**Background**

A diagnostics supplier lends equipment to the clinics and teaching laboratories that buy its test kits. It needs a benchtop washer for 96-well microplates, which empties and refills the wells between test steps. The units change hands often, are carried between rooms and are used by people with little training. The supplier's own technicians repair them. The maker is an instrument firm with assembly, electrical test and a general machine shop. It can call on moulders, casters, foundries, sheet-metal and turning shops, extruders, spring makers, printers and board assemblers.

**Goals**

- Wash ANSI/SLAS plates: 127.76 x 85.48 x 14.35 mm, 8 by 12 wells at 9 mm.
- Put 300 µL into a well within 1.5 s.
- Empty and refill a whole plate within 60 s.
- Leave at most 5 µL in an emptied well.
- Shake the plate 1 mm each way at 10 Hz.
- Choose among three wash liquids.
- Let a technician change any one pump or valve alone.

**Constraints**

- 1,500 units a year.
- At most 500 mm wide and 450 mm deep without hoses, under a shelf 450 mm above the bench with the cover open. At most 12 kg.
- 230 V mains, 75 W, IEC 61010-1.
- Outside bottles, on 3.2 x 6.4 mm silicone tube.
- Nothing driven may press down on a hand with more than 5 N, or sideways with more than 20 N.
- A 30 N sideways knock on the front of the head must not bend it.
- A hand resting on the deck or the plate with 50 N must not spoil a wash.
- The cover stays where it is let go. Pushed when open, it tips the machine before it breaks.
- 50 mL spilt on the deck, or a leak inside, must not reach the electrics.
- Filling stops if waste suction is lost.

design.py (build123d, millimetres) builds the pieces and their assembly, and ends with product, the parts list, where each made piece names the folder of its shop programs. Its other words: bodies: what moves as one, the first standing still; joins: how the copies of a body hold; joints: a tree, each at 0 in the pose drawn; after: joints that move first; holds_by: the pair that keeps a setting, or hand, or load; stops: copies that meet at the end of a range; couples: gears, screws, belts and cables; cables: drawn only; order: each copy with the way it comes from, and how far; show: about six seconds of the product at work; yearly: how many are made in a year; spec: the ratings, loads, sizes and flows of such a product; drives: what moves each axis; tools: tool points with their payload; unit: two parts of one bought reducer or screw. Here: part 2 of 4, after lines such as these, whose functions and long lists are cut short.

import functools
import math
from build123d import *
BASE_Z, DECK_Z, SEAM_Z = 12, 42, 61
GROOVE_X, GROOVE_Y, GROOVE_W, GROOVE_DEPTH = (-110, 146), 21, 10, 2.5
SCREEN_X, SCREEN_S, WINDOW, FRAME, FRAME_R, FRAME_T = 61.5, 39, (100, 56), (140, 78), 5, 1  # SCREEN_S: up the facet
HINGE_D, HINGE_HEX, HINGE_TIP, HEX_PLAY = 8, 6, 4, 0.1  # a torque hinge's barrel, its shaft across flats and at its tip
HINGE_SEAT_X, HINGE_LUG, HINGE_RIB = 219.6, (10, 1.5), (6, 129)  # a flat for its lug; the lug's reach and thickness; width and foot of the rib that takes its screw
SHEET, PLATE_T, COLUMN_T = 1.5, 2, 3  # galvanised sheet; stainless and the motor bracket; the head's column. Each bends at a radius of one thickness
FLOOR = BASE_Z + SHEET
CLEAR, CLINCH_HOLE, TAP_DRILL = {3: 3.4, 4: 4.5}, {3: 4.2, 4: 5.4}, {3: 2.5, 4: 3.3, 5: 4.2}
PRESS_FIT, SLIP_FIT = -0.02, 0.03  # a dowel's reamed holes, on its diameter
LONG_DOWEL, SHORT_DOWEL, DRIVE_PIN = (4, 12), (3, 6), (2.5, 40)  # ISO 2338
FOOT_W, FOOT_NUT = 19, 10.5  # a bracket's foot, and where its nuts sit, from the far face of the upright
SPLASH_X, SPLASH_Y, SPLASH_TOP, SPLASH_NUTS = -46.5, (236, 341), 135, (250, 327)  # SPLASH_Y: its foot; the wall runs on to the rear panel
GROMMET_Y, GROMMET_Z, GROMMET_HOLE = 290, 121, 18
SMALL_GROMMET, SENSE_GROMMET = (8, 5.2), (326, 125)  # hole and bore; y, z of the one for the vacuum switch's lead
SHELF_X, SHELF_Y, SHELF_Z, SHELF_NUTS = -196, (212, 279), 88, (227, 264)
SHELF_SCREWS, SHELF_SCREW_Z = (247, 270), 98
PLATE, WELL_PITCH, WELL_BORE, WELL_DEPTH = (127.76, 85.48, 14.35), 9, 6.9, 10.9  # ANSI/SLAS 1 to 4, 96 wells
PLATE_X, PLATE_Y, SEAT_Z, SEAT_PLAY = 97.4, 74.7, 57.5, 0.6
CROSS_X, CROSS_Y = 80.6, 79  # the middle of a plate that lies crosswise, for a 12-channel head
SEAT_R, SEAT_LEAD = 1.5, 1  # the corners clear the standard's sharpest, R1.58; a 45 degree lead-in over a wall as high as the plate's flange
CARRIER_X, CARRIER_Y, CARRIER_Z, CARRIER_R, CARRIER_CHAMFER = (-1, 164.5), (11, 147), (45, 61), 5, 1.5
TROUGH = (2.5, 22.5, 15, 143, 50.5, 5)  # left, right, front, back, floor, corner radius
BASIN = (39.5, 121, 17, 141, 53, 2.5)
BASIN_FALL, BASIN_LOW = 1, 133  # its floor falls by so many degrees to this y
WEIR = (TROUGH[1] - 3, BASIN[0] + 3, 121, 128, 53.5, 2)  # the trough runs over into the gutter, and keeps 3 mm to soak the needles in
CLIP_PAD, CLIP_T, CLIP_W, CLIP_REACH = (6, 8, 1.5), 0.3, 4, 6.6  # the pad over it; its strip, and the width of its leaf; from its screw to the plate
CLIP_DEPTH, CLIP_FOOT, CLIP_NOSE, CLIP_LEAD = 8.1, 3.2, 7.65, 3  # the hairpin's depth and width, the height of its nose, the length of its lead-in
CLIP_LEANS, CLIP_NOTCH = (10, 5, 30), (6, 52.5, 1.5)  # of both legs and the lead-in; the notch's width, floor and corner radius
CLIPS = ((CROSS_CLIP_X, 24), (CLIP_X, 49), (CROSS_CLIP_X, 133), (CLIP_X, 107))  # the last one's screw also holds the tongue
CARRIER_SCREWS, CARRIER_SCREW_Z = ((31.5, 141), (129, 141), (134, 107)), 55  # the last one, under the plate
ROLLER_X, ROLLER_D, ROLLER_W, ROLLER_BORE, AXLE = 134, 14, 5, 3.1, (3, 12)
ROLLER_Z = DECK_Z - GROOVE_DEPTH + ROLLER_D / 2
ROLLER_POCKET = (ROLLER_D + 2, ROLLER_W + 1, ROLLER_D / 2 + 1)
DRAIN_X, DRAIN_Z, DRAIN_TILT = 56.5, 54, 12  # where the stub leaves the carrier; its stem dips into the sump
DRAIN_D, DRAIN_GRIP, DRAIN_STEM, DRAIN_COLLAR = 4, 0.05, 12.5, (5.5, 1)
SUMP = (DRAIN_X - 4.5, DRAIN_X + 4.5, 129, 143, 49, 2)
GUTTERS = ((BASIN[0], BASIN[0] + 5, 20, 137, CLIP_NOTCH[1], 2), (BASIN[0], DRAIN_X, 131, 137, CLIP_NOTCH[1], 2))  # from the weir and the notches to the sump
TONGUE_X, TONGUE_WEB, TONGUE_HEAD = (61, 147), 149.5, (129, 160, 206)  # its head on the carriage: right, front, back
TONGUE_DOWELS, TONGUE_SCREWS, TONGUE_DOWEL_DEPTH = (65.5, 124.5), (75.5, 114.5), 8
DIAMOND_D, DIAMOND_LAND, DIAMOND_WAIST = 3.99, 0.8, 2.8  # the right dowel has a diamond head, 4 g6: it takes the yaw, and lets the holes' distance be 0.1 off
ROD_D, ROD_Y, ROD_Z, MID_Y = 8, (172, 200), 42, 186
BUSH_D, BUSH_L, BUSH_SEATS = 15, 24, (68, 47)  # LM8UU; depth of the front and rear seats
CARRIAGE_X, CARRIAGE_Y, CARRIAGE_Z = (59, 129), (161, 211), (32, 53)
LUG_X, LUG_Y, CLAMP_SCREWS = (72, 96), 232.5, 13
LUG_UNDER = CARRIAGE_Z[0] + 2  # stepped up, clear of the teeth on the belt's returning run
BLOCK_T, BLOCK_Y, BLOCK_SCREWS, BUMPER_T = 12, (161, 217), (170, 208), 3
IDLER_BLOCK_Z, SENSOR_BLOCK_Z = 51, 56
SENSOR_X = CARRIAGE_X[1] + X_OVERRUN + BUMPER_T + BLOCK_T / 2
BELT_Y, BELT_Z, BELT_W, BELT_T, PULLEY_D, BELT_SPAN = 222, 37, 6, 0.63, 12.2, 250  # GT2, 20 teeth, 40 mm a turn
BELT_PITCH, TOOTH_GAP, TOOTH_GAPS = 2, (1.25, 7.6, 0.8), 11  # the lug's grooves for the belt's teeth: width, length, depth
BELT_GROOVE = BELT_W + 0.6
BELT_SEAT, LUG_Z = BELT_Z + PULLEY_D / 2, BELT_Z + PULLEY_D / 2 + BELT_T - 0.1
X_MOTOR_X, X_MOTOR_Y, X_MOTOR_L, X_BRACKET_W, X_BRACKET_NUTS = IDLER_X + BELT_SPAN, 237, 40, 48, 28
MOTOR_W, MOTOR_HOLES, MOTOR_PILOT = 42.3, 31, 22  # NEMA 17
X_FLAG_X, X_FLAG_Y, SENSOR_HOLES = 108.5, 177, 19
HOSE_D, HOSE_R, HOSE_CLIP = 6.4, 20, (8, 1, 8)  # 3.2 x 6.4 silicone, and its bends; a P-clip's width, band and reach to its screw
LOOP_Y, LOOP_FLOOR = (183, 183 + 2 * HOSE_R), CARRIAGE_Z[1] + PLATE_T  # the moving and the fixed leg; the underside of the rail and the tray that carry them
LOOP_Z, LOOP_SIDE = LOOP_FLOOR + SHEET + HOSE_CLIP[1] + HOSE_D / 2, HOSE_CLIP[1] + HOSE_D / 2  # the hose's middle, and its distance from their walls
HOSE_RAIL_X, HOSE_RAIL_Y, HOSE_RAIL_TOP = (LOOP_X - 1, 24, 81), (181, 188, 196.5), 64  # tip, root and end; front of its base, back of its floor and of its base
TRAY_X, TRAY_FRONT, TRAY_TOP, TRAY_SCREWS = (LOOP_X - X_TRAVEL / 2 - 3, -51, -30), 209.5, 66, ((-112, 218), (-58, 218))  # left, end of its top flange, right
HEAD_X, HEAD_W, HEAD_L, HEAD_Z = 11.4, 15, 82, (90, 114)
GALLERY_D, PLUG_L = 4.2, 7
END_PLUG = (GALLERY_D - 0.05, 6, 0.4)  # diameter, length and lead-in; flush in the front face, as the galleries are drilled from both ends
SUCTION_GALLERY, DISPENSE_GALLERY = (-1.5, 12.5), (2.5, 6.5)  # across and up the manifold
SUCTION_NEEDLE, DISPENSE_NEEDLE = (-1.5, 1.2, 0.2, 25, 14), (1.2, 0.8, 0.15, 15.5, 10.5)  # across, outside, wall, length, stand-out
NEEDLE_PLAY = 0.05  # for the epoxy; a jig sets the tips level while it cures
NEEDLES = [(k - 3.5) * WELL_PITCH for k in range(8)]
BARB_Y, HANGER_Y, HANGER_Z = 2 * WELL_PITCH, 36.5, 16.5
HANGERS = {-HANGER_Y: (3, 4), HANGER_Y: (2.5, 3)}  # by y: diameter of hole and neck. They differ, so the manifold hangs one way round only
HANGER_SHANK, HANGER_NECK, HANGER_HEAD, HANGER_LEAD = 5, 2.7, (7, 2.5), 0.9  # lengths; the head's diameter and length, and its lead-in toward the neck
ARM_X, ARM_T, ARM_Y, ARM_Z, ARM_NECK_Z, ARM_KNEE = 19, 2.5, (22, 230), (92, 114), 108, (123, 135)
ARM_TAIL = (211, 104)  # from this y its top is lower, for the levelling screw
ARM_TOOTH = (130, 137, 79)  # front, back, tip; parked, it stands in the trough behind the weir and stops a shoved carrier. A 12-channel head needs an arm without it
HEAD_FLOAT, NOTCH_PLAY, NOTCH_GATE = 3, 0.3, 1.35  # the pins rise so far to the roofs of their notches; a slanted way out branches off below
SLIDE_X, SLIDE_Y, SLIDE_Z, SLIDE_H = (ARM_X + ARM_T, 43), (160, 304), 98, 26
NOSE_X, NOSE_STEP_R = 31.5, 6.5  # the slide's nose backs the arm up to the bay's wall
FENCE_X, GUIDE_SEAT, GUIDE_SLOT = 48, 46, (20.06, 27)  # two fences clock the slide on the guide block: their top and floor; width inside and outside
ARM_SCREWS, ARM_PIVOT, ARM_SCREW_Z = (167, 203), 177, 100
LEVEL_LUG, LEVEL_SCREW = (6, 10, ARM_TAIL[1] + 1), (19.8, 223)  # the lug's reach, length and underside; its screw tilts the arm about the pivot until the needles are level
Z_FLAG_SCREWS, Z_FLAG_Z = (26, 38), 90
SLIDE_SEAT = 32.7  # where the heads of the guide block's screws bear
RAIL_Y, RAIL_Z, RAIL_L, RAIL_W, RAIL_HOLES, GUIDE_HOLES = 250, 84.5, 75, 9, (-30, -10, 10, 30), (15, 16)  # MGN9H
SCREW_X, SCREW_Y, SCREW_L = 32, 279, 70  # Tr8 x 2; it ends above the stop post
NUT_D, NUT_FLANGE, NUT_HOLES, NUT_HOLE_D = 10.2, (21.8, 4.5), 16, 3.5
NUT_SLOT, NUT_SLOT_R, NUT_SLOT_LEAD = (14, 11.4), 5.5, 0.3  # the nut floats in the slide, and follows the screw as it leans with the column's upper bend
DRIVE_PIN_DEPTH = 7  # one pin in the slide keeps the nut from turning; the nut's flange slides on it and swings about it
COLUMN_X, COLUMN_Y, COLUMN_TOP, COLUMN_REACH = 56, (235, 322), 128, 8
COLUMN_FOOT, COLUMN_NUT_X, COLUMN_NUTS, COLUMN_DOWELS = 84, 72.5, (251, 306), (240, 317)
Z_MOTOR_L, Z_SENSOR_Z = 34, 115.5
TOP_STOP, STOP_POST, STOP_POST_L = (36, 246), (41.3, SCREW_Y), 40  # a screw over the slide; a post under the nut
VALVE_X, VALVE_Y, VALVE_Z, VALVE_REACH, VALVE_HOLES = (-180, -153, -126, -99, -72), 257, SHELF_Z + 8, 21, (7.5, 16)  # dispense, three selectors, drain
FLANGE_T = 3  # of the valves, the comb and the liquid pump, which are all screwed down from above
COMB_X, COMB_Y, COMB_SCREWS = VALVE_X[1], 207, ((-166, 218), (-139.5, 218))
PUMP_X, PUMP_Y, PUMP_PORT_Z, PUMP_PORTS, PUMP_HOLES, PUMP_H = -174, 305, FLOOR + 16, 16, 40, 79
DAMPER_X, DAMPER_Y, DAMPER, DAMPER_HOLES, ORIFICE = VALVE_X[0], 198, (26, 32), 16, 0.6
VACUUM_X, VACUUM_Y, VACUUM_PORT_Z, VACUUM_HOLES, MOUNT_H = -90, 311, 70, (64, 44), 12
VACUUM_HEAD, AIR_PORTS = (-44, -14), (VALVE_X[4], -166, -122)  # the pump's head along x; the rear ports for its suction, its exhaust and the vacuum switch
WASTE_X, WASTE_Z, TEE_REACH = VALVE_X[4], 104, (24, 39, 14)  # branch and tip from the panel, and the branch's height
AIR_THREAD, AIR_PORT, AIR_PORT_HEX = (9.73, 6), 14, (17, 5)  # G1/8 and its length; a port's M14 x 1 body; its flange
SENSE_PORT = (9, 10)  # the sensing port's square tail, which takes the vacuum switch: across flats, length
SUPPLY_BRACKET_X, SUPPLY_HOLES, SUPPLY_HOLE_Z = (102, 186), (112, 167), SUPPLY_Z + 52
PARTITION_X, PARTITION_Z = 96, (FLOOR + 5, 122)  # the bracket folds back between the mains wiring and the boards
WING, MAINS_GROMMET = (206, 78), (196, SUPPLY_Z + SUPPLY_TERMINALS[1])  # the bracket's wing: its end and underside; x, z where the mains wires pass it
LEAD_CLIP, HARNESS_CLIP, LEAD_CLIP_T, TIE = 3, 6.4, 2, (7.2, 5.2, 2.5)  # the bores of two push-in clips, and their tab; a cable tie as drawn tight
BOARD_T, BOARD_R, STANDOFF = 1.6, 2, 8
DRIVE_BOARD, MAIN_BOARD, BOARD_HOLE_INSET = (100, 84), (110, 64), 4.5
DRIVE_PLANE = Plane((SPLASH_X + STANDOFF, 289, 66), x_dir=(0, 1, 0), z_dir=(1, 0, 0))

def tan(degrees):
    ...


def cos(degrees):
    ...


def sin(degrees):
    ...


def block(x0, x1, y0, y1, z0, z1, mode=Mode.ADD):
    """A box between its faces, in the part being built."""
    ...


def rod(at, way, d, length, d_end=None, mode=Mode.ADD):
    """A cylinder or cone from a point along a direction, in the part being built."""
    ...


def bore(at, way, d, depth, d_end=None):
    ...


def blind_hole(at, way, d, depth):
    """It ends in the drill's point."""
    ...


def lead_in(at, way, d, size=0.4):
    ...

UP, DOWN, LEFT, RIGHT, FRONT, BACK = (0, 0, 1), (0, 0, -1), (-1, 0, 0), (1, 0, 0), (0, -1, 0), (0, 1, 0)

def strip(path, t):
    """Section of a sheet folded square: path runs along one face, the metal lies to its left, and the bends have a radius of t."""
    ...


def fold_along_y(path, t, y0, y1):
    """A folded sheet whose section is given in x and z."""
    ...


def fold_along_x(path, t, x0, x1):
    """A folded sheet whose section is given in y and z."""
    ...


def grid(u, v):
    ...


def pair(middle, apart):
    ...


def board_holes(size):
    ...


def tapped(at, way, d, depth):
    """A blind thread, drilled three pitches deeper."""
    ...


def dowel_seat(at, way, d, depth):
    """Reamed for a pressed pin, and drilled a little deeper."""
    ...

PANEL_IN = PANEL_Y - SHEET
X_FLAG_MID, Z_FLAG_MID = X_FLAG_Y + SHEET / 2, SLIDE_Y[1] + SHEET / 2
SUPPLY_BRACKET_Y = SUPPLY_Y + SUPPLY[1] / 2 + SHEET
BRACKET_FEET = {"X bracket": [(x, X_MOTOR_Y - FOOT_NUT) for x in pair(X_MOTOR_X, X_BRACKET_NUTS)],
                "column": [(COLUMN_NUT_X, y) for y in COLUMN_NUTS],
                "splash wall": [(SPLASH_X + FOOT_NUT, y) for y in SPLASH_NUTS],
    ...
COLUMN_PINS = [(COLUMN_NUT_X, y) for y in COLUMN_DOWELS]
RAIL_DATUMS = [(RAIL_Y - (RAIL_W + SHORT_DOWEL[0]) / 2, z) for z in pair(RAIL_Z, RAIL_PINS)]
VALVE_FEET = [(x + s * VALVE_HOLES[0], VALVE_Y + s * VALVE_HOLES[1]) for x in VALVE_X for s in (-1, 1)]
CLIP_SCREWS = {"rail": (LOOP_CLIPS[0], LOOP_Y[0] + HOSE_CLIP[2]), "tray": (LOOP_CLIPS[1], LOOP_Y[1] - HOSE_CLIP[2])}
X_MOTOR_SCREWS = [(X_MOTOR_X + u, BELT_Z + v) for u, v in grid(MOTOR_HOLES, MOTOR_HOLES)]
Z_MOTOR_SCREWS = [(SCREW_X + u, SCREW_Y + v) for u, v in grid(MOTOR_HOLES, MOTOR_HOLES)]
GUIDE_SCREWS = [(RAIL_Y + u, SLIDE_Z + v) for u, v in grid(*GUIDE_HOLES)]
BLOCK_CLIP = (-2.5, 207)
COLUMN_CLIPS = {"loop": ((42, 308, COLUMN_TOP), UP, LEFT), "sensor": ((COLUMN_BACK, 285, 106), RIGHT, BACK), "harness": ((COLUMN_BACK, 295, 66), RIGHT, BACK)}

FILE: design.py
def make_splash_wall():
    with BuildPart() as part:
        fold_along_y([(SPLASH_X, SPLASH_TOP), (SPLASH_X, FLOOR), (SPLASH_X + FOOT_W, FLOOR)], SHEET, *SPLASH_Y)
        block(SPLASH_X, SPLASH_X + SHEET, SPLASH_Y[1], PANEL_IN - 0.3, FLOOR + 4, SPLASH_TOP)
        fillet(part.edges().filter_by(Axis.X).group_by(Axis.Z)[-1], 5)
        bore((SPLASH_X, GROMMET_Y, GROMMET_Z), RIGHT, GROMMET_HOLE, SHEET)
        bore((SPLASH_X, *SENSE_GROMMET), RIGHT, SMALL_GROMMET[0], SHEET)
        for u, v in board_holes(DRIVE_BOARD):
            bore((SPLASH_X, DRIVE_PLANE.origin.Y + u, DRIVE_PLANE.origin.Z + v), RIGHT, CLINCH_HOLE[3], SHEET)
        for y in SHELF_SCREWS:
            bore((SPLASH_X, y, SHELF_SCREW_Z), RIGHT, CLEAR[3], SHEET)
        for x, y in BRACKET_FEET["splash wall"]:
            bore((x, y, FLOOR), UP, CLINCH_HOLE[4], SHEET)
    return part.part


def make_valve_bracket():
    under, foot = SHELF_Z - SHEET, FLOOR + SHEET
    with BuildPart() as part:
        fold_along_y([(SHELF_X - SHEET + FOOT_W, foot), (SHELF_X, foot), (SHELF_X, under), (SPLASH_X, under), (SPLASH_X, SHELF_SCREW_Z + 7)], SHEET, *SHELF_Y)
        for x, y in (*VALVE_FEET, *COMB_SCREWS):
            bore((x, y, under), UP, CLINCH_HOLE[3], SHEET)
        for x, y in TRAY_SCREWS:
            bore((x, y, under), UP, CLEAR[3], SHEET)
        for y in SHELF_SCREWS:
            bore((SPLASH_X, y, SHELF_SCREW_Z), LEFT, CLINCH_HOLE[3], SHEET)
        for x, y in BRACKET_FEET["shelf"]:
            bore((x, y, FLOOR), UP, CLINCH_HOLE[4], SHEET)
    return part.part


def make_hose_tray():
    """Hangs under the shelf, above the idler and the belt, and carries the fixed leg of the drain hose's loop."""
    (left, flange_end, right), wall, top = TRAY_X, LOOP_Y[1] + LOOP_SIDE + SHEET, SHELF_Z - SHEET
    with BuildPart() as part:
        fold_along_x([(TRAY_FRONT, LOOP_FLOOR), (wall, LOOP_FLOOR), (wall, top), (SHELF_Y[0], top)], SHEET, left, right)
        block(flange_end, right, TRAY_FRONT, wall, TRAY_TOP, top, Mode.SUBTRACT)
        fillet(part.edges().filter_by(Axis.Z).group_by(Axis.Y)[0], 3)
        for x, y in TRAY_SCREWS:
            bore((x, y, top), DOWN, CLINCH_HOLE[3], SHEET)
        bore((*CLIP_SCREWS["tray"], LOOP_FLOOR), UP, CLINCH_HOLE[3], SHEET)
    return part.part


def make_supply_bracket():
    """With the rear panel it boxes the mains wiring in earthed steel."""
    y, (x0, x1), (low, top), (end, under) = SUPPLY_BRACKET_Y, SUPPLY_BRACKET_X, PARTITION_Z, WING
    with BuildPart() as part:
        fold_along_x([(y - FOOT_W, FLOOR), (y, FLOOR), (y, top)], SHEET, x0, x1)
        extrude(Plane.XY.offset(low) * strip([(PARTITION_X, PANEL_IN - 1), (PARTITION_X, y - SHEET), (x0, y - SHEET)], SHEET), amount=top - low, dir=UP)
        block(x1, end, y - SHEET, y, under, top)
        fillet(part.edges().filter_by(Axis.Y).group_by(Axis.X)[-1], 4)
        fillet(part.edges().filter_by(Axis.X).group_by(Axis.Y)[-1], 3)
        bore((MAINS_GROMMET[0], y, MAINS_GROMMET[1]), FRONT, SMALL_GROMMET[0], SHEET)
        for x in SUPPLY_HOLES:
            bore((x, y, SUPPLY_HOLE_Z), FRONT, CLEAR[3], SHEET)
        for at in BRACKET_FEET["supply"]:
            bore((*at, FLOOR), UP, CLINCH_HOLE[4], SHEET)
    return part.part


def make_motor_bracket():
    with BuildPart() as part:
        fold_along_x([(X_MOTOR_Y - FOOT_W, FLOOR), (X_MOTOR_Y, FLOOR), (X_MOTOR_Y, BELT_Z + 22)], PLATE_T, *pair(X_MOTOR_X, X_BRACKET_W))
        fillet(part.edges().filter_by(Axis.Y).group_by(Axis.Z)[-1], 4)
        bore((X_MOTOR_X, X_MOTOR_Y, BELT_Z), FRONT, MOTOR_PILOT + 0.4, PLATE_T)
        for x, z in X_MOTOR_SCREWS:
            bore((x, X_MOTOR_Y, z), FRONT, CLEAR[3], PLATE_T)
        for x, y in BRACKET_FEET["X bracket"]:
            bore((x, y, FLOOR), UP, CLINCH_HOLE[4], PLATE_T)
    return part.part


def make_head_column():
    under, pin_hole = COLUMN_TOP - COLUMN_T, SHORT_DOWEL[0] + PRESS_FIT
    with BuildPart() as part:
        fold_along_y([(COLUMN_REACH, under), (COLUMN_X, under), (COLUMN_X, FLOOR), (COLUMN_FOOT, FLOOR)], COLUMN_T, *COLUMN_Y)
        fillet(part.edges().filter_by(Axis.Z).group_by(Axis.X)[0], 4)
        bore((SCREW_X, SCREW_Y, under), UP, MOTOR_PILOT + 0.4, COLUMN_T)
        for x, y in Z_MOTOR_SCREWS:
            bore((x, y, under), UP, CLEAR[3], COLUMN_T)
        bore((*TOP_STOP, under), UP, CLINCH_HOLE[4], COLUMN_T)
        for z in RAIL_HOLES:
            bore((COLUMN_X, RAIL_Y, RAIL_Z + z), RIGHT, CLEAR[4], COLUMN_T)
        for y, z in RAIL_DATUMS:
            bore((COLUMN_X, y, z), RIGHT, pin_hole, COLUMN_T)
        for y in pair(Z_FLAG_MID, SENSOR_HOLES):
            bore((COLUMN_X, y, Z_SENSOR_Z), RIGHT, CLINCH_HOLE[3], COLUMN_T)
        for x, y in BRACKET_FEET["column"]:
            bore((x, y, FLOOR), UP, CLINCH_HOLE[4], COLUMN_T)
        for x, y in COLUMN_PINS:
            bore((x, y, FLOOR), UP, pin_hole, COLUMN_T)
        for at, way, _ in COLUMN_CLIPS.values():
            bore(at, -Vector(way), 3, COLUMN_T)
    return part.part


# ================================================================ carrier drive
def end_block(top):
    """About its own middle in x."""
    with BuildPart() as part:
        block(-BLOCK_T / 2, BLOCK_T / 2, *BLOCK_Y, FLOOR, top)
        for y in ROD_Y:
            bore((-BLOCK_T / 2, y, ROD_Z), RIGHT, ROD_D, BLOCK_T)
            for s in (-1, 1):
                lead_in((s * BLOCK_T / 2, y, ROD_Z), (-s, 0, 0), ROD_D)
        for y in BLOCK_SCREWS:
            tapped((0, y, FLOOR), UP, 4, 9)
    return part.part


def make_idler_block():
    with BuildPart() as part:
        add(end_block(IDLER_BLOCK_Z))
        for y in ROD_Y:
            bore((0, y, IDLER_BLOCK_Z), DOWN, 4, IDLER_BLOCK_Z - ROD_Z)
        tapped((0, BLOCK_Y[1], BELT_Z), FRONT, 4, 8)
    return part.part


SENSOR_BLOCK_TAPS = [*((0, y) for y in pair(X_FLAG_MID, SENSOR_HOLES)), BLOCK_CLIP]


def make_sensor_block():
    with BuildPart() as part:
        add(end_block(SENSOR_BLOCK_Z))
        for x, y in SENSOR_BLOCK_TAPS:
            tapped((x, y, SENSOR_BLOCK_Z), DOWN, 3, 6)
    return part.part


CLAMP_HOLES = [(sum(LUG_X) / 2, y) for y in pair(BELT_Y, CLAMP_SCREWS)]


def carriage_outline():
    """The carriage from above, with its lug for the belt."""
    x0, x1 = CARRIAGE_X
    with BuildSketch() as plan:
        Polygon((x0, CARRIAGE_Y[0]), (x1, CARRIAGE_Y[0]), (x1, CARRIAGE_Y[1]), (LUG_X[1], CARRIAGE_Y[1]), (LUG_X[1], LUG_Y),
                (LUG_X[0], LUG_Y), (LUG_X[0], CARRIAGE_Y[1]), (x0, CARRIAGE_Y[1]), align=None)
        fillet([v for v in plan.vertices() if v.X in LUG_X and v.Y == CARRIAGE_Y[1]], 4.5)
    return Plane.XY.offset(CARRIAGE_Z[0]) * plan.sketch


def make_carriage():
    (x0, x1), (z0, z1) = CARRIAGE_X, CARRIAGE_Z
    with BuildPart() as part:
        extrude(carriage_outline(), amount=z1 - z0, dir=UP)
        block(x0, x1, CARRIAGE_Y[1], LUG_Y, z0, LUG_UNDER, Mode.SUBTRACT)
        block(x0, x1, CARRIAGE_Y[1], LUG_Y, LUG_Z, z1, Mode.SUBTRACT)
        block(x0, x1, *pair(BELT_Y, BELT_GROOVE), BELT_SEAT, z1, Mode.SUBTRACT)
        with BuildSketch(Plane.XY.offset(BELT_SEAT - TOOTH_GAP[2])), Locations((sum(LUG_X) / 2, BELT_Y)), GridLocations(BELT_PITCH, 0, TOOTH_GAPS, 1):
            RectangleRounded(*TOOTH_GAP[:2], 0.5)
        extrude(amount=z1 - z0, mode=Mode.SUBTRACT)
        for y, deep in zip(ROD_Y, BUSH_SEATS):
            bore((x1, y, ROD_Z), LEFT, BUSH_D, deep)
            bore((x1, y, ROD_Z), LEFT, ROD_D + 2, x1 - x0)
            lead_in((x1, y, ROD_Z), LEFT, BUSH_D)
        for x in TONGUE_SCREWS:
            tapped((x, MID_Y, z1), DOWN, 4, 8)
        for x in TONGUE_DOWELS:
            dowel_seat((x, MID_Y, z1), DOWN, LONG_DOWEL[0], TONGUE_DOWEL_DEPTH)
        for x, y in CLAMP_HOLES:
            bore((x, y, z0), UP, 3, LUG_Z - z0)
    return part.part


def make_belt_clamp():
    with BuildPart() as part:
        with BuildSketch():
            RectangleRounded(LUG_X[1] - LUG_X[0], CLAMP_SCREWS + 8, 2)
            with GridLocations(0, CLAMP_SCREWS, 1, 2):
                Circle(CLEAR[3] / 2, mode=Mode.SUBTRACT)
        extrude(amount=PLATE_T)
    return part.part


def tongue_holes(side):
    """For what lies on the tongue, over one of its dowels and under one of its screws."""
    bore((TONGUE_DOWELS[side], MID_Y, LOOP_FLOOR), UP, LONG_DOWEL[0] + 0.2, SHEET)
    bore((TONGUE_SCREWS[side], MID_Y, LOOP_FLOOR), UP, CLEAR[4], SHEET)


def make_carrier_flag():
    with BuildPart() as part:
        fold_along_x([(X_FLAG_Y, SENSOR_BLOCK_Z + 10), (X_FLAG_Y, LOOP_FLOOR), (MID_Y + 6, LOOP_FLOOR)], SHEET, X_FLAG_X, CARRIAGE_X[1])
        block(CARRIAGE_X[1], SENSOR_X + 2, X_FLAG_Y, X_FLAG_Y + SHEET, SENSOR_BLOCK_Z + 4, SENSOR_BLOCK_Z + 10)
        tongue_holes(1)
    return part.part


def make_hose_rail():
    """Travels with the carriage, above the rods and the idler block, and carries the moving leg of the drain hose's loop."""
    (tip, root, end), (front, floor, back), wall = HOSE_RAIL_X, HOSE_RAIL_Y, LOOP_Y[0] - LOOP_SIDE - SHEET
    with BuildPart() as part:
        fold_along_x([(wall, HOSE_RAIL_TOP), (wall, LOOP_FLOOR), (floor, LOOP_FLOOR)], SHEET, tip, root)
        fillet(part.edges().filter_by(Axis.Y).group_by(Axis.Z)[-1], 3)
        with BuildSketch(Plane.XY.offset(LOOP_FLOOR)) as base:
            Polygon((root - 20, front), (end, front), (end, back), (root, back), (root - 20, floor), align=None)
            fillet(base.vertices().group_by(Axis.X)[-1], 2)
        extrude(amount=SHEET)
        tongue_holes(0)
        bore((*CLIP_SCREWS["rail"], LOOP_FLOOR), UP, CLINCH_HOLE[3], SHEET)
    return part.part


# ================================================================ carrier
SEATS = [(x - w / 2 - SEAT_PLAY, x + w / 2, *pair(y, h + SEAT_PLAY), SEAT_Z, SEAT_R)  # ANSI/SLAS 1, either way round; the right wall is the datum
         for x, y, (w, h) in ((PLATE_X, PLATE_Y, PLATE[:2]), (CROSS_X, CROSS_Y, PLATE[1::-1]))]
CLIP_NOTCHES = [(x + CLIP_PAD[0] / 2, BASIN[0] + 3, *pair(y, CLIP_NOTCH[0]), *CLIP_NOTCH[1:]) for x, y in CLIPS]
TONGUE_TAPS = [CLIPS[3], *CARRIER_SCREWS]

DRAIN = Plane((DRAIN_X, CARRIER_Y[1], DRAIN_Z), x_dir=RIGHT, z_dir=(0, cos(DRAIN_TILT), sin(DRAIN_TILT)))
COLLAR_GAP = DRAIN_COLLAR[0] / 2 * tan(DRAIN_TILT)  # the collar stops on the carrier with its upper edge


def basin_z(y):
    return BASIN[4] + max(BASIN_LOW - y, 0) * tan(BASIN_FALL)


def recess(x0, x1, y0, y1, floor, r, taper=0):
    """A pocket in the carrier's top."""
    with BuildSketch(Plane.XY.offset(floor)) as plan, Locations(((x0 + x1) / 2, (y0 + y1) / 2)):
        RectangleRounded(x1 - x0, y1 - y0, r)
    return extrude(plan.sketch, amount=CARRIER_Z[1] - floor, taper=taper, mode=Mode.PRIVATE)


def make_carrier():
    (z0, z1), (front, back, low) = CARRIER_Z, BASIN[2:5]
    with BuildPart() as basin:
        with BuildSketch(Plane.YZ):
            Polygon((front, basin_z(front)), (BASIN_LOW, low), (back, low), (back, z1), (front, z1), align=None)
        extrude(amount=CARRIER_X[1])
        add(recess(*BASIN), mode=Mode.INTERSECT)
    with BuildPart() as part:
        block(*CARRIER_X, *CARRIER_Y, z0, z1)
        fillet(part.edges().filter_by(Axis.Z), CARRIER_R)
        chamfer(part.faces().sort_by(Axis.Z)[0].edges(), CARRIER_CHAMFER)
        for seat in SEATS:
            add(recess(*seat), mode=Mode.SUBTRACT)
            add(recess(*seat[:4], z1 - SEAT_LEAD, SEAT_R, -45), mode=Mode.SUBTRACT)
        add(basin.part, mode=Mode.SUBTRACT)
        for pocket in (TROUGH, SUMP, WEIR, *GUTTERS, *CLIP_NOTCHES):
            add(recess(*pocket), mode=Mode.SUBTRACT)
        with BuildSketch(Plane.XY.offset(z0)), Locations((ROLLER_X, GROOVE_Y)):
            RectangleRounded(*ROLLER_POCKET[:2], 2)
        extrude(amount=ROLLER_Z + ROLLER_POCKET[2] - z0, mode=Mode.SUBTRACT)
        with BuildSketch(Plane.XY.offset(z0)), Locations((ROLLER_X, GROOVE_Y)):
            SlotCenterToCenter(AXLE[1], AXLE[0], rotation=90)
        extrude(amount=AXLE[0], mode=Mode.SUBTRACT)
        for x, y in CLIPS[:3]:
            tapped((x, y, z1), DOWN, 3, 7.5)
        for x, y in TONGUE_TAPS:
            bore((x, y, z0), UP, CLEAR[3], z1 - z0)
        for x, y in CARRIER_SCREWS:
            bore((x, y, CARRIER_SCREW_Z), UP, 6, z1 - CARRIER_SCREW_Z)
        bore(DRAIN.offset(1).origin, -DRAIN.z_dir, DRAIN_D, 7)
    return part.part


def make_tongue():
    """The stainless plate under the carrier: it keeps the roller's axle in, steps up through the wall's slot, and is dowelled to the carriage."""
    under, top, neck = CARRIER_Z[0] - PLATE_T, CARRIAGE_Z[1], TONGUE_WEB - 2 * PLATE_T - 8
    left, bar, ear, back = CLIPS[3][0] - 6, CLIPS[3][1] - 6, CARRIER_SCREWS[0][0] + 6.5, CARRIER_SCREWS[0][1] + 4.5
    (x0, x1), (head_x, y0, y1) = TONGUE_X, TONGUE_HEAD
    inner, front, step = 2 * ROLLER_X - x1, CARRIER_Y[0] + 2, y0 - 6
    with BuildPart() as part:
        with BuildSketch(Plane.XY.offset(under)) as plan:
            Polygon((left, bar), (inner, bar), (inner, front), (x1, front), (x1, neck), (ear, neck), (ear, back), (left, back), align=None)
            fillet(plan.vertices().sort_by_distance((x1, neck))[1:], 3)
            with Locations((ROLLER_X, GROOVE_Y)):
                RectangleRounded(*ROLLER_POCKET[:2], 1, mode=Mode.SUBTRACT)
        extrude(amount=PLATE_T)
        fold_along_x([(neck, under), (TONGUE_WEB, under), (TONGUE_WEB, top), (step, top)], PLATE_T, x0, x1)
        with BuildSketch(Plane.XY.offset(top)) as head:
            Polygon((x0, step), (x1, step), (x1, y0), (head_x, y0), (head_x, y1), (x0, y1), align=None)
            fillet(head.vertices().sort_by(Axis.Y)[2:], 3)
            with Locations(*((x, MID_Y) for x in TONGUE_SCREWS)):
                Circle(CLEAR[4] / 2, mode=Mode.SUBTRACT)
            with Locations(*((x, MID_Y) for x in TONGUE_DOWELS)):
                Circle((LONG_DOWEL[0] + SLIP_FIT) / 2, mode=Mode.SUBTRACT)
        extrude(amount=PLATE_T)
        for x, y in TONGUE_TAPS:
            bore((x, y, under), UP, 3, PLATE_T)
    return part.part


def make_plate_clip():
    """About its screw, on the carrier's top: down into the notch, round, and up to a nose over the plate's flange."""
    (down, up, lead), (length, width, _), r = CLIP_LEANS, CLIP_PAD, 4.5 * CLIP_T
    knee = Vector(length / 2 + r * tan(45 + down / 2), CLIP_T / 2)
    heel = knee - Vector(tan(down), 1) * CLIP_DEPTH
    toe = heel + Vector(CLIP_FOOT, 0)
    nose = toe + Vector(tan(up), 1) * CLIP_NOSE
    with BuildPart() as part:
        with BuildSketch(Plane.XZ):
            with BuildLine():
                FilletPolyline((0, CLIP_T / 2), knee, heel, toe, nose, nose + Vector(-sin(lead), cos(lead)) * CLIP_LEAD, radius=r)
            trace(line_width=CLIP_T)
        extrude(amount=CLIP_W / 2, both=True)
        with BuildSketch(), Locations((-0.3, 0)):
            RectangleRounded(length - 0.6, width, 0.8)
        extrude(amount=CLIP_T)
        Hole(1.6)
    return part.part


def make_clip_pad():
    with BuildPart() as part:
        with BuildSketch():
            RectangleRounded(*CLIP_PAD[:2], 0.8)
            Circle(1.6, mode=Mode.SUBTRACT)
        extrude(amount=CLIP_PAD[2])
    return part.part


def make_roller():
    with BuildPart() as part:
        Cylinder(ROLLER_D / 2, ROLLER_W)
        chamfer(part.edges().filter_by(GeomType.CIRCLE), 0.5)
        Hole(ROLLER_BORE / 2)
    return part.part


def tube(d, wall, length):
    with BuildPart() as part:
        with BuildSketch():
            Circle(d / 2)
            Circle(d / 2 - wall, mode=Mode.SUBTRACT)
        extrude(amount=length)
    return part.part


BARB, BARB_L, BARB_BORE = (3.6, 4.4, 3.2, 4), 9, 2.4  # for 3.2 mm hose: diameter of neck, ridge and tip, and the cone's length


def barb(at, way):
    neck, ridge, tip, cone = BARB
    rod(at, way, neck, BARB_L - cone)
    rod(Vector(at) + Vector(way) * (BARB_L - cone), way, ridge, cone, tip)


def make_drain_stub():
    """About its collar's seat. The stem's mouth lies in the sump, wholly below the basin's floor."""
    with BuildPart() as part:
        rod((0, 0, 0), DOWN, DRAIN_D + DRAIN_GRIP, DRAIN_STEM)
        chamfer(part.edges().filter_by(GeomType.CIRCLE).sort_by(Axis.Z)[0], 0.3)
        rod((0, 0, 0), UP, *DRAIN_COLLAR)
        barb((0, 0, DRAIN_COLLAR[1]), UP)
        Hole(BARB_BORE / 2)
    return part.part


# ================================================================ head
def make_manifold():
    """About the middle of its underside."""
    w, half, high = HEAD_W / 2, HEAD_L / 2, HEAD_Z[1] - HEAD_Z[0]
    with BuildPart() as part:
        block(-w, w, -half, half, 0, high)
        for (x, z), (across, d, *_), barb in ((SUCTION_GALLERY, SUCTION_NEEDLE, -BARB_Y), (DISPENSE_GALLERY, DISPENSE_NEEDLE, BARB_Y)):
            bore((x, half, z), FRONT, GALLERY_D, HEAD_L)
            bore((x, half, z), FRONT, 5, PLUG_L + 1.5)
            blind_hole((-w, barb, z), RIGHT, GALLERY_D, w + x - 1)
            bore((-w, barb, z), RIGHT, 5, 4.5)
            for y in NEEDLES:
                bore((across, y, 0), UP, d + NEEDLE_PLAY, z - 1.2)
        for y, (hole, neck) in HANGERS.items():
            blind_hole((w, y, HANGER_Z), LEFT, hole, HANGER_SHANK + 1)
    return part.part


def make_end_plug():
    d, length, lead = END_PLUG
    with BuildPart() as part:
        rod((0, 0, 0), UP, d, length)
        chamfer(part.edges().filter_by(GeomType.CIRCLE).sort_by(Axis.Z)[-1], lead)
    return part.part


def make_suction_needle():
    return tube(*SUCTION_NEEDLE[1:4])


def make_dispense_needle():
    return tube(*DISPENSE_NEEDLE[1:4])


def hanger(hole, neck):
    head, head_l = HANGER_HEAD
    with BuildPart() as part:
        rod((0, 0, HANGER_NECK), UP, head, head_l)
        chamfer(part.edges().filter_by(GeomType.CIRCLE).sort_by(Axis.Z)[0], HANGER_LEAD)
        rod((0, 0, 0), UP, neck, HANGER_NECK)
        rod((0, 0, 0), DOWN, hole - NEEDLE_PLAY, HANGER_SHANK)
        ends = part.edges().filter_by(GeomType.CIRCLE).sort_by(Axis.Z)
        chamfer([ends[0], ends[-1]], 0.4)
    return part.part


def make_hanger_pin():
    return hanger(*HANGERS[-HANGER_Y])


def make_key_pin():
    return hanger(*HANGERS[HANGER_Y])


def make_head_arm():
    (y0, y1), (z0, z1), (tail, tail_z), seat = ARM_Y, ARM_Z, ARM_TAIL, HEAD_Z[0] + HANGER_Z
    front, back, tip = ARM_TOOTH
    with BuildPart() as part:
        with BuildSketch(Plane.YZ.offset(ARM_X)) as side:
            Polygon((y0, z0), (front, z0), (front, tip), (back, tip), (back, z0), (y1, z0), (y1, tail_z), (tail, tail_z), (tail - 4, ARM_NECK_Z), (ARM_KNEE[1], ARM_NECK_Z), (ARM_KNEE[0], z1), (y0, z1), align=None)
            fillet(side.vertices(), 2)
            for y, (hole, neck) in HANGERS.items():
                y, wide = PLATE_Y + y, neck + NOTCH_PLAY
                with Locations((y, seat + HEAD_FLOAT / 2)):
                    SlotCenterToCenter(HEAD_FLOAT - NOTCH_PLAY, wide, rotation=90, mode=Mode.SUBTRACT)
                with Locations((y + 6, seat + NOTCH_GATE + 6)):
                    SlotCenterToCenter(12 / cos(45), wide, rotation=45, mode=Mode.SUBTRACT)
                mouth = [v for v in side.vertices() if abs(v.Y - z1) < 0.01 and 0 < v.X - y < 10]
                fillet(mouth, 0.5)
            with Locations(*((y, ARM_SCREW_Z) for y in ARM_SCREWS)):
                Circle(CLEAR[4] / 2, mode=Mode.SUBTRACT)
            with Locations((ARM_PIVOT, ARM_SCREW_Z)):
                Circle((LONG_DOWEL[0] + SLIP_FIT) / 2, mode=Mode.SUBTRACT)
        extrude(amount=ARM_T)
    return part.part


SLIDE_UNDER, SLIDE_TOP = pair(SLIDE_Z, SLIDE_H)
FENCES_Y, LUG_ENDS = pair(RAIL_Y, GUIDE_SLOT[1]), pair(LEVEL_SCREW[1], LEVEL_LUG[1])
DRIVE_PIN_AT = (SCREW_X, SCREW_Y - NUT_HOLES / 2)


def slide_profile():
    """The slide from the side: its nose is as high as the arm's underside, to pass over the hose rail."""
    (y0, y1), step = SLIDE_Y, (ARM_Y[1], ARM_Z[0])
    with BuildSketch() as side:
        Polygon((y0, step[1]), step, (step[0], SLIDE_UNDER), (y1, SLIDE_UNDER), (y1, SLIDE_TOP), (y0, SLIDE_TOP), align=None)
        fillet(side.vertices().sort_by_distance(step)[0], NOSE_STEP_R)
    return Plane.YZ.offset(SLIDE_X[0]) * side.sketch


def make_head_slide():
    (x0, x1), (y0, y1), (reach, _, lug_z) = SLIDE_X, SLIDE_Y, LEVEL_LUG
    with BuildPart() as part:
        extrude(slide_profile(), amount=FENCE_X - x0, dir=RIGHT)
        for floor, ends in ((NOSE_X, (y0, FENCES_Y[0])), (GUIDE_SEAT, pair(RAIL_Y, GUIDE_SLOT[0])), (x1, (FENCES_Y[1], y1))):
            block(floor, FENCE_X, *ends, SLIDE_UNDER, SLIDE_TOP, Mode.SUBTRACT)
        block(x0 - reach, x0, *LUG_ENDS, lug_z, SLIDE_TOP)
        bore((*LEVEL_SCREW, lug_z), UP, 3, SLIDE_TOP - lug_z)
        with BuildSketch(Plane.XY.offset(SLIDE_UNDER)), Locations((SCREW_X, SCREW_Y)):
            RectangleRounded(*NUT_SLOT, NUT_SLOT_R)
        extrude(amount=SLIDE_H, mode=Mode.SUBTRACT)
        chamfer(part.edges(Select.LAST).group_by(Axis.Z)[0], NUT_SLOT_LEAD)
        dowel_seat((*DRIVE_PIN_AT, SLIDE_UNDER), UP, DRIVE_PIN[0], DRIVE_PIN_DEPTH)
        for y, z in GUIDE_SCREWS:
            bore((x0, y, z), RIGHT, CLEAR[3], GUIDE_SEAT - x0)
            bore((x0, y, z), RIGHT, 6, SLIDE_SEAT - x0)
        for y in ARM_SCREWS:
            bore((x0, y, ARM_SCREW_Z), RIGHT, 4, NOSE_X - x0)
        bore((x0, ARM_PIVOT, ARM_SCREW_Z), RIGHT, LONG_DOWEL[0] + PRESS_FIT, NOSE_X - x0)
        for x in Z_FLAG_SCREWS:
            tapped((x, y1, Z_FLAG_Z), FRONT, 3, 6)
    return part.part


def make_head_flag():
    x0, x1, top = SLIDE_X[0], COLUMN_X - 4.5, Z_SENSOR_Z + 2
    with BuildPart() as part:
        with BuildSketch(Plane.XZ.offset(-SLIDE_Y[1])) as side:
            Polygon((x0, Z_FLAG_Z - 5), (x1, Z_FLAG_Z - 5), (x1, top), (x1 - 6, top), (x1 - 6, Z_FLAG_Z + 5), (x0, Z_FLAG_Z + 5), align=None)
            fillet(side.vertices(), 1)
            with Locations(*((x, Z_FLAG_Z) for x in Z_FLAG_SCREWS)):
                Circle(CLEAR[3] / 2, mode=Mode.SUBTRACT)
        extrude(amount=-SHEET)
    return part.part


# ================================================================ gasket and boards
GASKET, GASKET_T = ((WINDOW[0] + 9, WINDOW[1] + 11), (WINDOW[0] + 1, WINDOW[1] + 3)), 1.5


def make_screen_gasket():
    with BuildPart() as part:
        with BuildSketch():
            RectangleRounded(*GASKET[0], 2)
            RectangleRounded(*GASKET[1], 1, mode=Mode.SUBTRACT)
        extrude(amount=GASKET_T)
    return part.part


def bare_board(size):
    with BuildPart() as part:
        with BuildSketch():
            RectangleRounded(*size, BOARD_R)
            with Locations(*board_holes(size)):
                Circle(1.6, mode=Mode.SUBTRACT)
        extrude(amount=BOARD_T)
    return part.part


def make_drive_board():
    return bare_board(DRIVE_BOARD)


def make_main_board():
    return bare_board(MAIN_BOARD)


# ================================================================ bought: fasteners
def hexagon(at, way, across_flats, length, mode=Mode.ADD, across=None):
    extrude(Plane(at, z_dir=way, x_dir=across) * Face(Wire.make_polygon([(across_flats / 3 ** 0.5 * cos(a), across_flats / 3 ** 0.5 * sin(a)) for a in range(0, 360, 60)])),
            amount=length, mode=mode)


O = (0, 0, 0)


@functools.cache
def make_cap_screw(d, length):
    head, key = {3: (5.5, 2.5), 4: (7, 3)}[d]
    with BuildPart() as part:
        rod(O, DOWN, d, length)
        rod(O, UP, head, d)
        hexagon((0, 0, d), DOWN, key, d / 2, Mode.SUBTRACT)
    return part.part


@functools.cache
def make_button_screw(d, length):
    head, high, key = {3: (5.7, 1.65, 2), 4: (7.6, 2.2, 2.5)}[d]
    with BuildPart() as part:
        with BuildSketch(Plane.XZ):
            with BuildLine():
                Polyline((0.42 * d, high), (0, high), (0, -length), (d / 2, -length), (d / 2, 0), (head / 2, 0), (head / 2, 0.15 * high))
                RadiusArc((head / 2, 0.15 * high), (0.42 * d, high), -head / 2)
            make_face()
        revolve(axis=Axis.Z)
        hexagon((0, 0, high), DOWN, key, 0.6 * high, Mode.SUBTRACT)
    return part.part


@functools.cache
def make_set_screw(d, length):
    with BuildPart() as part:
        rod(O, DOWN, d, length)
        chamfer(part.edges().filter_by(GeomType.CIRCLE).sort_by(Axis.Z)[0], d / 8)
        hexagon(O, DOWN, d / 2, d / 2, Mode.SUBTRACT)
    return part.part


@functools.cache
def make_tapping_screw():
    with BuildPart() as part:
        rod(O, DOWN, 2.9, 7.2)
        rod((0, 0, -7.2), DOWN, 2.9, 2.3, 0.6)
        rod(O, UP, 5.5, 1.3)
        rod((0, 0, 1.3), UP, 5.5, 1.1, 3.6)
        for u, v in ((1.4, 0.35), (0.35, 1.4)):
            block(-u, u, -v, v, 1.1, 2.4, Mode.SUBTRACT)
    return part.part


@functools.cache
def ring(outside, inside, length, start=0):
    with BuildPart() as part:
        rod((0, 0, start), UP, outside, length)
        bore((0, 0, start), UP, inside, length)
    return part.part


@functools.cache
def make_clinch_nut(d):
    body, high = {3: (6.3, 1.5), 4: (7.9, 2)}[d]
    with BuildPart() as part:
        rod(O, UP, body, high)
        rod(O, DOWN, CLINCH_HOLE[d], 0.9)
        Hole(d / 2)
    return part.part


@functools.cache
def make_nut(d, across_flats, high):
    with BuildPart() as part:
        hexagon(O, UP, across_flats, high)
        Hole(d / 2)
    return part.part


@functools.cache
def make_pin(d, length):
    with BuildPart() as part:
        rod(O, UP, d, length)
        chamfer(part.edges().filter_by(GeomType.CIRCLE), d / 10)
    return part.part


def make_diamond_pin():
    """Its shank is round; its head bears on two lands, which face along y."""
    d, length = LONG_DOWEL
    with BuildPart() as part:
        rod(O, UP, d, TONGUE_DOWEL_DEPTH)
        rod(O, UP, DIAMOND_D, length)
        ends = part.edges().filter_by(GeomType.CIRCLE).sort_by(Axis.Z)
        chamfer([ends[0], ends[-1]], d / 10)
        with BuildSketch(Plane.XY.offset(TONGUE_DOWEL_DEPTH)):
            Circle(d)
            flank = [(DIAMOND_LAND / 2, -d / 2), (DIAMOND_WAIST / 2, 0), (DIAMOND_LAND / 2, d / 2)]
            Polygon(*flank, *((-x, -y) for x, y in flank), align=None, mode=Mode.SUBTRACT)
        extrude(amount=length, mode=Mode.SUBTRACT)
    return part.part


# A torque hinge goes into each shoulder from outside as one unit, and one screw holds it. The two hold 0.8 N m; the cover's weight gives 0.62 at most.
HINGE_BARREL, HINGE_COLLAR, HINGE_DRIVE, HINGE_SPIGOT = 8.6, 1, 16, 3.4  # lengths, inward from its lug


def make_torque_hinge():
    """About the seat of its lug, which points to -x."""
    reach, thick = HINGE_LUG
    with BuildPart() as part:
        with BuildSketch(), Locations((-reach / 2, 0)):
            SlotCenterToCenter(reach, HINGE_D)
        extrude(amount=thick)
        rod(O, DOWN, HINGE_D, HINGE_BARREL)
        chamfer(part.edges().filter_by(GeomType.CIRCLE).sort_by(Axis.Z)[0], 0.4)
        bore((0, 0, -1), DOWN, HINGE_TIP + 0.06, HINGE_BARREL)
        bore((-reach, 0, 0), UP, 3.2, thick)
    return part.part


def make_hinge_shaft():
    """Its collar keeps the cover in the middle, and its tip runs in the pocket's inner wall."""
    collar = -HINGE_BARREL - 0.05
    with BuildPart() as part:
        rod((0, 0, -1.1), DOWN, HINGE_TIP, HINGE_BARREL + HINGE_COLLAR + HINGE_DRIVE + HINGE_SPIGOT - 1)
        chamfer(part.edges().filter_by(GeomType.CIRCLE).sort_by(Axis.Z)[0], 0.6)
        rod((0, 0, collar), DOWN, HINGE_D - 0.2, HINGE_COLLAR)
        hexagon((0, 0, collar - HINGE_COLLAR), DOWN, HINGE_HEX, HINGE_DRIVE, across=RIGHT)
    return part.part


def make_stop_post():
    with BuildPart() as part:
        hexagon(O, UP, 7, STOP_POST_L)
        rod(O, DOWN, 4, 6)
        bore((0, 0, STOP_POST_L), DOWN, 3.3, 8)
    return part.part


def make_hose_clip():
    """The hose runs along x; the clip's tab lies toward +y."""
    wide, band, reach = HOSE_CLIP
    with BuildPart() as part:
        block(-wide / 2, wide / 2, 0, reach + 4, 0, 2 * band)
        rod((-wide / 2, 0, LOOP_SIDE), RIGHT, HOSE_D + 2 * band, wide)
        bore((-wide / 2, 0, LOOP_SIDE), RIGHT, HOSE_D, wide)
        bore((0, reach, 0), UP, CLEAR[3], 2 * band)
    return part.part


def clip_eye(d):
    """The middle of a push-in clip's eye, from its screw's seat."""
    return Vector(0, -d / 2 - 5, d / 2 + 1)


def make_lead_clip(d):
    """The lead runs along x, and is pressed in from above."""
    wide, eye = HOSE_CLIP[0], clip_eye(d)
    with BuildPart() as part:
        block(-wide / 2, wide / 2, eye.Y, 3.5, 0, LEAD_CLIP_T)
        rod(eye - Vector(wide / 2, 0), RIGHT, d + 2, wide)
        bore(eye - Vector(wide / 2, 0), RIGHT, d, wide)
        block(-wide / 2, wide / 2, *pair(eye.Y, d / 3), eye.Z, 2 * eye.Z, Mode.SUBTRACT)
        bore(O, UP, CLEAR[3], LEAD_CLIP_T)
    return part.part


def make_cable_tie():
    outside, inside, wide = TIE
    with BuildPart() as part:
        Cylinder(outside / 2, wide)
        block(inside / 2, inside / 2 + 3.5, -2, 2, -wide / 2, wide / 2)
        Hole(inside / 2)
    return part.part


def make_foot():
    with BuildPart() as part:
        rod(O, DOWN, 24, BASE_Z, 20)
        bore(O, DOWN, 4.3, 5)
        bore((0, 0, -5), DOWN, 10, BASE_Z - 5)
    return part.part


def make_bumper():
    with BuildPart() as part:
        rod(O, DOWN, 10, BUMPER_T)
    return part.part


def make_grommet(hole, inside):
    with BuildPart() as part:
        rod((0, 0, -2), UP, hole + 4, 2)
        rod(O, UP, hole, SHEET)
        rod((0, 0, SHEET), UP, hole + 4, 2)
        Hole(inside / 2)
    return part.part


# ================================================================ bought: drives and guides
def make_stator(length, shaft):
    """A NEMA 17 case, its face on z = 0, with the socket for its lead at +x."""
    with BuildPart() as part:
        for z0, z1, corner in ((-8, 0, 4), (9 - length, -8, 6), (-length, 9 - length, 4)):
            with BuildSketch(Plane.XY.offset(z0)) as plan:
                Rectangle(MOTOR_W, MOTOR_W)
                chamfer(plan.vertices(), corner)
            extrude(amount=z1 - z0)
        rod(O, UP, MOTOR_PILOT, 2)
        block(MOTOR_W / 2, MOTOR_W / 2 + 6, -8, 8, 1 - length, 8 - length)
        bore((0, 0, 2), DOWN, shaft + 0.1, 10)
        bore((0, 0, -7.9), DOWN, 22.4, length - 15.8)
        for x, y in grid(MOTOR_HOLES, MOTOR_HOLES):
            bore((x, y, 0), DOWN, 3, 4.6)
    return part.part


def make_rotor(length, shaft, reach, flat=0):
    with BuildPart() as part:
        rod((0, 0, -8), DOWN, 22, length - 16)
        rod((0, 0, -8), UP, shaft, reach + 8)
        chamfer(part.edges().filter_by(GeomType.CIRCLE).sort_by(Axis.Z)[-1], 0.5)
        if flat:
            block(shaft / 2 - 0.5, shaft, -shaft, shaft, reach - flat, reach, Mode.SUBTRACT)
    return part.part


def make_lead_nut():
    with BuildPart() as part:
        rod(O, DOWN, *NUT_FLANGE)
        rod(O, UP, NUT_D, 15)
        Hole(4.03)
        for y in pair(0, NUT_HOLES):
            bore((0, y, 0), DOWN, NUT_HOLE_D, NUT_FLANGE[1])
    return part.part


def make_pulley():
    """About the belt's middle, its hub toward -z; drawn over the tips of its teeth"""
    with BuildPart() as part:
        rod((0, 0, -3.5), UP, PULLEY_D, 7)
        rod((0, 0, 3.5), UP, 16, 1)
        rod((0, 0, -3.5), DOWN, 16, 8)
        Hole(2.5)
        bore((0, 0, -7.5), RIGHT, 3, 8)
    return part.part


def make_idler_wheel():
    with BuildPart() as part:
        Cylinder(PULLEY_D / 2, 7)
        for s in (-1, 1):
            rod((0, 0, s * 3.5), (0, 0, s), 18, 0.8)
        Hole(3.03)
    return part.part


def make_idler_hub():
    with BuildPart() as part:
        Cylinder(3, 10)
        for s in (-1, 1):
            rod((0, 0, s * 4.4), (0, 0, s), 8, 0.6)
        Hole(2.05)
    return part.part


def make_belt():
    with BuildPart() as part:
        with BuildSketch():
            SlotCenterToCenter(BELT_SPAN, PULLEY_D + 2 * BELT_T)
            SlotCenterToCenter(BELT_SPAN, PULLEY_D, mode=Mode.SUBTRACT)
        extrude(amount=BELT_W / 2, both=True)
    return part.part


def make_bushing():
    with BuildPart() as part:
        rod(O, UP, BUSH_D - 0.02, BUSH_L)  # a slip fit, held by retaining compound
        chamfer(part.edges().filter_by(GeomType.CIRCLE), 0.3)
        Hole(ROD_D / 2 + 0.015)
    return part.part


def make_rail():
    """Along x, standing on z = 0, tapped from below."""
    with BuildPart() as part:
        block(-RAIL_L / 2, RAIL_L / 2, -RAIL_W / 2, RAIL_W / 2, 0, 6.5)
        for s in (-1, 1):
            block(-RAIL_L / 2, RAIL_L / 2, s * 3.7, s * 4.5, 3.6, 5.2, Mode.SUBTRACT)
        for x in RAIL_HOLES:
            bore((x, 0, 0), UP, 4, 5.5)
    return part.part


def make_guide_block():
    with BuildPart() as part:
        block(-20, 20, -10, 10, 2, 10)
        block(-20, 20, -4.52, 4.52, 2, 6.55, Mode.SUBTRACT)
        for s in (-1, 1):
            block(-20, 20, s * 3.72, s * 4.6, 3.62, 5.18)
        for x, y in grid(*GUIDE_HOLES[::-1]):
            bore((x, y, 10), DOWN, 3, 3.3)
    return part.part


def make_home_sensor():
    """A slotted light barrier on z = 0; the flag passes along x."""
    with BuildPart() as part:
        block(-3.15, 3.15, -12.25, 12.25, 0, 3.1)
        for s in (-1, 1):
            block(-3.15, 3.15, s * 1.55, s * 6, 3.1, 10.8)
            bore((0, s * SENSOR_HOLES / 2, 0), UP, 3.3, 3.1)
    return part.part


# ================================================================ bought: pumps, valves and fittings for 3.2 mm tube
BULKHEAD_THREAD, FITTING_HEX = 10, 3


def make_bulkhead():
    with BuildPart() as part:
        hexagon(O, UP, 10, FITTING_HEX)
        barb((0, 0, FITTING_HEX), UP)
        rod(O, DOWN, 6.35, BULKHEAD_THREAD)  # 1/4-28
        barb((0, 0, -BULKHEAD_THREAD), DOWN)
        Hole(BARB_BORE / 2)
    return part.part


def make_waste_tee():
    branch, tip, high = TEE_REACH
    with BuildPart() as part:
        hexagon(O, UP, 10, FITTING_HEX)
        rod(O, UP, 8, tip - BARB_L)
        barb((0, 0, tip - BARB_L), UP)
        rod((0, 0, branch), RIGHT, 6, high - BARB_L)
        barb((high - BARB_L, 0, branch), RIGHT)
        rod(O, DOWN, 6.35, BULKHEAD_THREAD)
        barb((0, 0, -BULKHEAD_THREAD), DOWN)
        bore((0, 0, tip), DOWN, BARB_BORE, tip + BULKHEAD_THREAD + BARB_L)
        bore((0, 0, branch), RIGHT, BARB_BORE - 0.2, high)
    return part.part


def screwed_barb(narrowest):
    with BuildPart() as part:
        hexagon(O, UP, 8, FITTING_HEX)
        barb((0, 0, FITTING_HEX), UP)
        rod(O, DOWN, 5, 3.5)
        Hole(narrowest / 2)
        bore((0, 0, -2.5), UP, BARB_BORE, 2.5 + FITTING_HEX + BARB_L)
    return part.part


def make_valve():
    with BuildPart() as part:
        block(-11, 11, -12, 12, 0, 16)
        block(-10, 10, -11, 11, 17, 42)
        fillet(part.edges().filter_by(Axis.Z), 2)
        rod((0, 0, 16), UP, 14, 1)
        hexagon((0, 0, 42), UP, 10, 3)
        for s in (-1, 1):
            x, y = (s * v for v in VALVE_HOLES)
            block(*pair(x, 7), s * 8, y + s * 3.5, 0, FLANGE_T)
            bore((x, y, 0), UP, CLEAR[3], FLANGE_T)
            barb((0, s * (VALVE_REACH - BARB_L), 8), (0, s, 0))
        bore((0, -VALVE_REACH, 8), BACK, BARB_BORE, 2 * VALVE_REACH)
    return part.part


def make_comb():
    """Joins the three selector valves; its outlet, at the origin, points down."""
    ways, holes = [x - COMB_X for x in VALVE_X[1:4]], [(x - COMB_X, y - COMB_Y) for x, y in COMB_SCREWS]
    with BuildPart() as part:
        block(-8, ways[-1] + 8, -6, 6, 0, 14)
        block(holes[0][0] - 4, holes[1][0] + 4, 0, holes[0][1] + 4, 0, FLANGE_T)
        barb(O, DOWN)
        for x in ways:
            barb((x, 6, 8), BACK)
            bore((x, 0, 8), BACK, BARB_BORE, 6 + BARB_L)
        bore((-2, 0, 8), RIGHT, 3, ways[-1] + 4)
        bore((0, 0, 8), DOWN, BARB_BORE - 0.2, 8 + BARB_L)
        for x, y in holes:
            bore((x, y, 0), UP, CLEAR[3], FLANGE_T)
    return part.part


def make_liquid_pump():
    """Upright on its flange, the motor above the head; the outlet is the left barb."""
    port = PUMP_PORT_Z - FLOOR
    with BuildPart() as part:
        block(-16, 16, -15, 15, 0, 34)
        block(*pair(0, PUMP_HOLES + 8), -6, 6, 0, FLANGE_T)
        fillet(part.edges().filter_by(Axis.Z).filter_by(lambda edge: edge.length > 30), 4)
        rod((0, 0, 34), UP, 28, PUMP_H - 34)
        for x, hole in zip(pair(0, PUMP_PORTS), pair(0, PUMP_HOLES)):
            barb((x, -15, port), FRONT)
            bore((x, 0, port), FRONT, BARB_BORE, 15 + BARB_L)
            bore((hole, 0, 0), UP, CLEAR[3], FLANGE_T)
        bore((-PUMP_PORTS / 2 - 2, 0, port), RIGHT, 3, PUMP_PORTS + 4)
    return part.part

def make_damper():
    """Its inlet points back, and its outlet on top is tapped for the restrictor."""
    (d, high), port = DAMPER, PUMP_PORT_Z - FLOOR
    with BuildPart() as part:
        rod(O, UP, d, high)
        chamfer(part.edges().filter_by(GeomType.CIRCLE).sort_by(Axis.Z)[-1], 2)
        rod((0, 0, port), BACK, 6, d / 2 + 0.5)
        barb((0, d / 2, port), BACK)
        bore((0, 0, port), BACK, BARB_BORE, d / 2 + BARB_L)
        bore((0, 0, high), DOWN, 3, high - port + 2)
        bore((0, 0, high), DOWN, 5, 4.5)
        for x in pair(0, DAMPER_HOLES):
            bore((x, 0, 0), UP, 3, 6)
    return part.part


VACUUM_Z = FLOOR + MOUNT_H


def make_vacuum_pump():
    """It sucks at the barb over its motor, and blows at the other."""
    port, (outlet, inlet) = VACUUM_PORT_Z - VACUUM_Z, VACUUM_HEAD
    with BuildPart() as part:
        block(outlet, 39, -28, 28, 0, 2)
        fillet(part.edges().filter_by(Axis.Z), 3)
        block(outlet, inlet, -16, 16, 2, 37)
        block(outlet, inlet, -17, 17, 37, 54)
        rod((inlet, 0, 19), RIGHT, 31, 52)
        barb((outlet, 0, port), LEFT)
        barb((inlet, 0, port), RIGHT)
        bore((outlet - BARB_L, 0, port), RIGHT, BARB_BORE, inlet - outlet + 2 * BARB_L)
        for x, y in grid(*VACUUM_HOLES):
            bore((x, y, 0), UP, CLEAR[3], 2)
    return part.part


def make_air_port():
    """About its seat on the panel: a G1/8 socket outside, a barb inside."""
    (across, high), (d, deep) = AIR_PORT_HEX, AIR_THREAD
    with BuildPart() as part:
        hexagon(O, UP, across, high)
        rod(O, DOWN, AIR_PORT, BULKHEAD_THREAD)
        barb((0, 0, -BULKHEAD_THREAD), DOWN)
        Hole(BARB_BORE / 2)
        bore((0, 0, high), DOWN, d, deep + 2)
    return part.part


SENSE_SEAT, SENSE_SWITCH = (SENSE_PORT[0] / 2, 0, -BULKHEAD_THREAD - SENSE_PORT[1] / 2), (16, 22)


def make_sensing_port():
    """About its seat on the panel: a barb outside, and inside a closed tail for the vacuum switch."""
    (across, high), (wide, tail) = AIR_PORT_HEX, SENSE_PORT
    with BuildPart() as part:
        hexagon(O, UP, across, high)
        barb((0, 0, high), UP)
        rod(O, DOWN, AIR_PORT, BULKHEAD_THREAD)
        block(*pair(0, wide), *pair(0, wide), -BULKHEAD_THREAD - tail, -BULKHEAD_THREAD)
        bore((0, 0, high + BARB_L), DOWN, BARB_BORE, high + BARB_L - SENSE_SEAT[2] + 1.5)
        bore(SENSE_SEAT, LEFT, BARB_BORE - 0.4, wide / 2)
        bore(SENSE_SEAT, LEFT, 5, 3.2)
    return part.part


def make_vacuum_switch():
    d, length = SENSE_SWITCH
    with BuildPart() as part:
        rod(O, UP, 8, 4)
        hexagon((0, 0, 4), UP, 14, 5)
        rod((0, 0, 9), UP, d, length - 9)
        rod(O, DOWN, 5, 3)
        bore((0, 0, -3), UP, 1.5, 9)
    return part.part


def make_air_filter():
    """About its shoulder on the port."""
    with BuildPart() as part:
        rod((0, 0, 5), UP, 50, 7)
        chamfer(part.edges().filter_by(GeomType.CIRCLE), 2)
        rod(O, UP, 14, 5)
        rod(O, DOWN, *AIR_THREAD)
        barb((0, 0, 12), UP)
        Hole(BARB_BORE / 2)
    return part.part


def make_silencer():
    with BuildPart() as part:
        hexagon(O, UP, 13, 3)
        rod((0, 0, 3), UP, 12, 15)
        rod(O, DOWN, *AIR_THREAD)
        bore((0, 0, -AIR_THREAD[1]), UP, 5, 21)
    return part.part


def make_pump_mount():
    with BuildPart() as part:
        rod(O, UP, 11, MOUNT_H)
        bore(O, UP, 3, 5.4)
        bore((0, 0, MOUNT_H), DOWN, 3, 5.4)
    return part.part
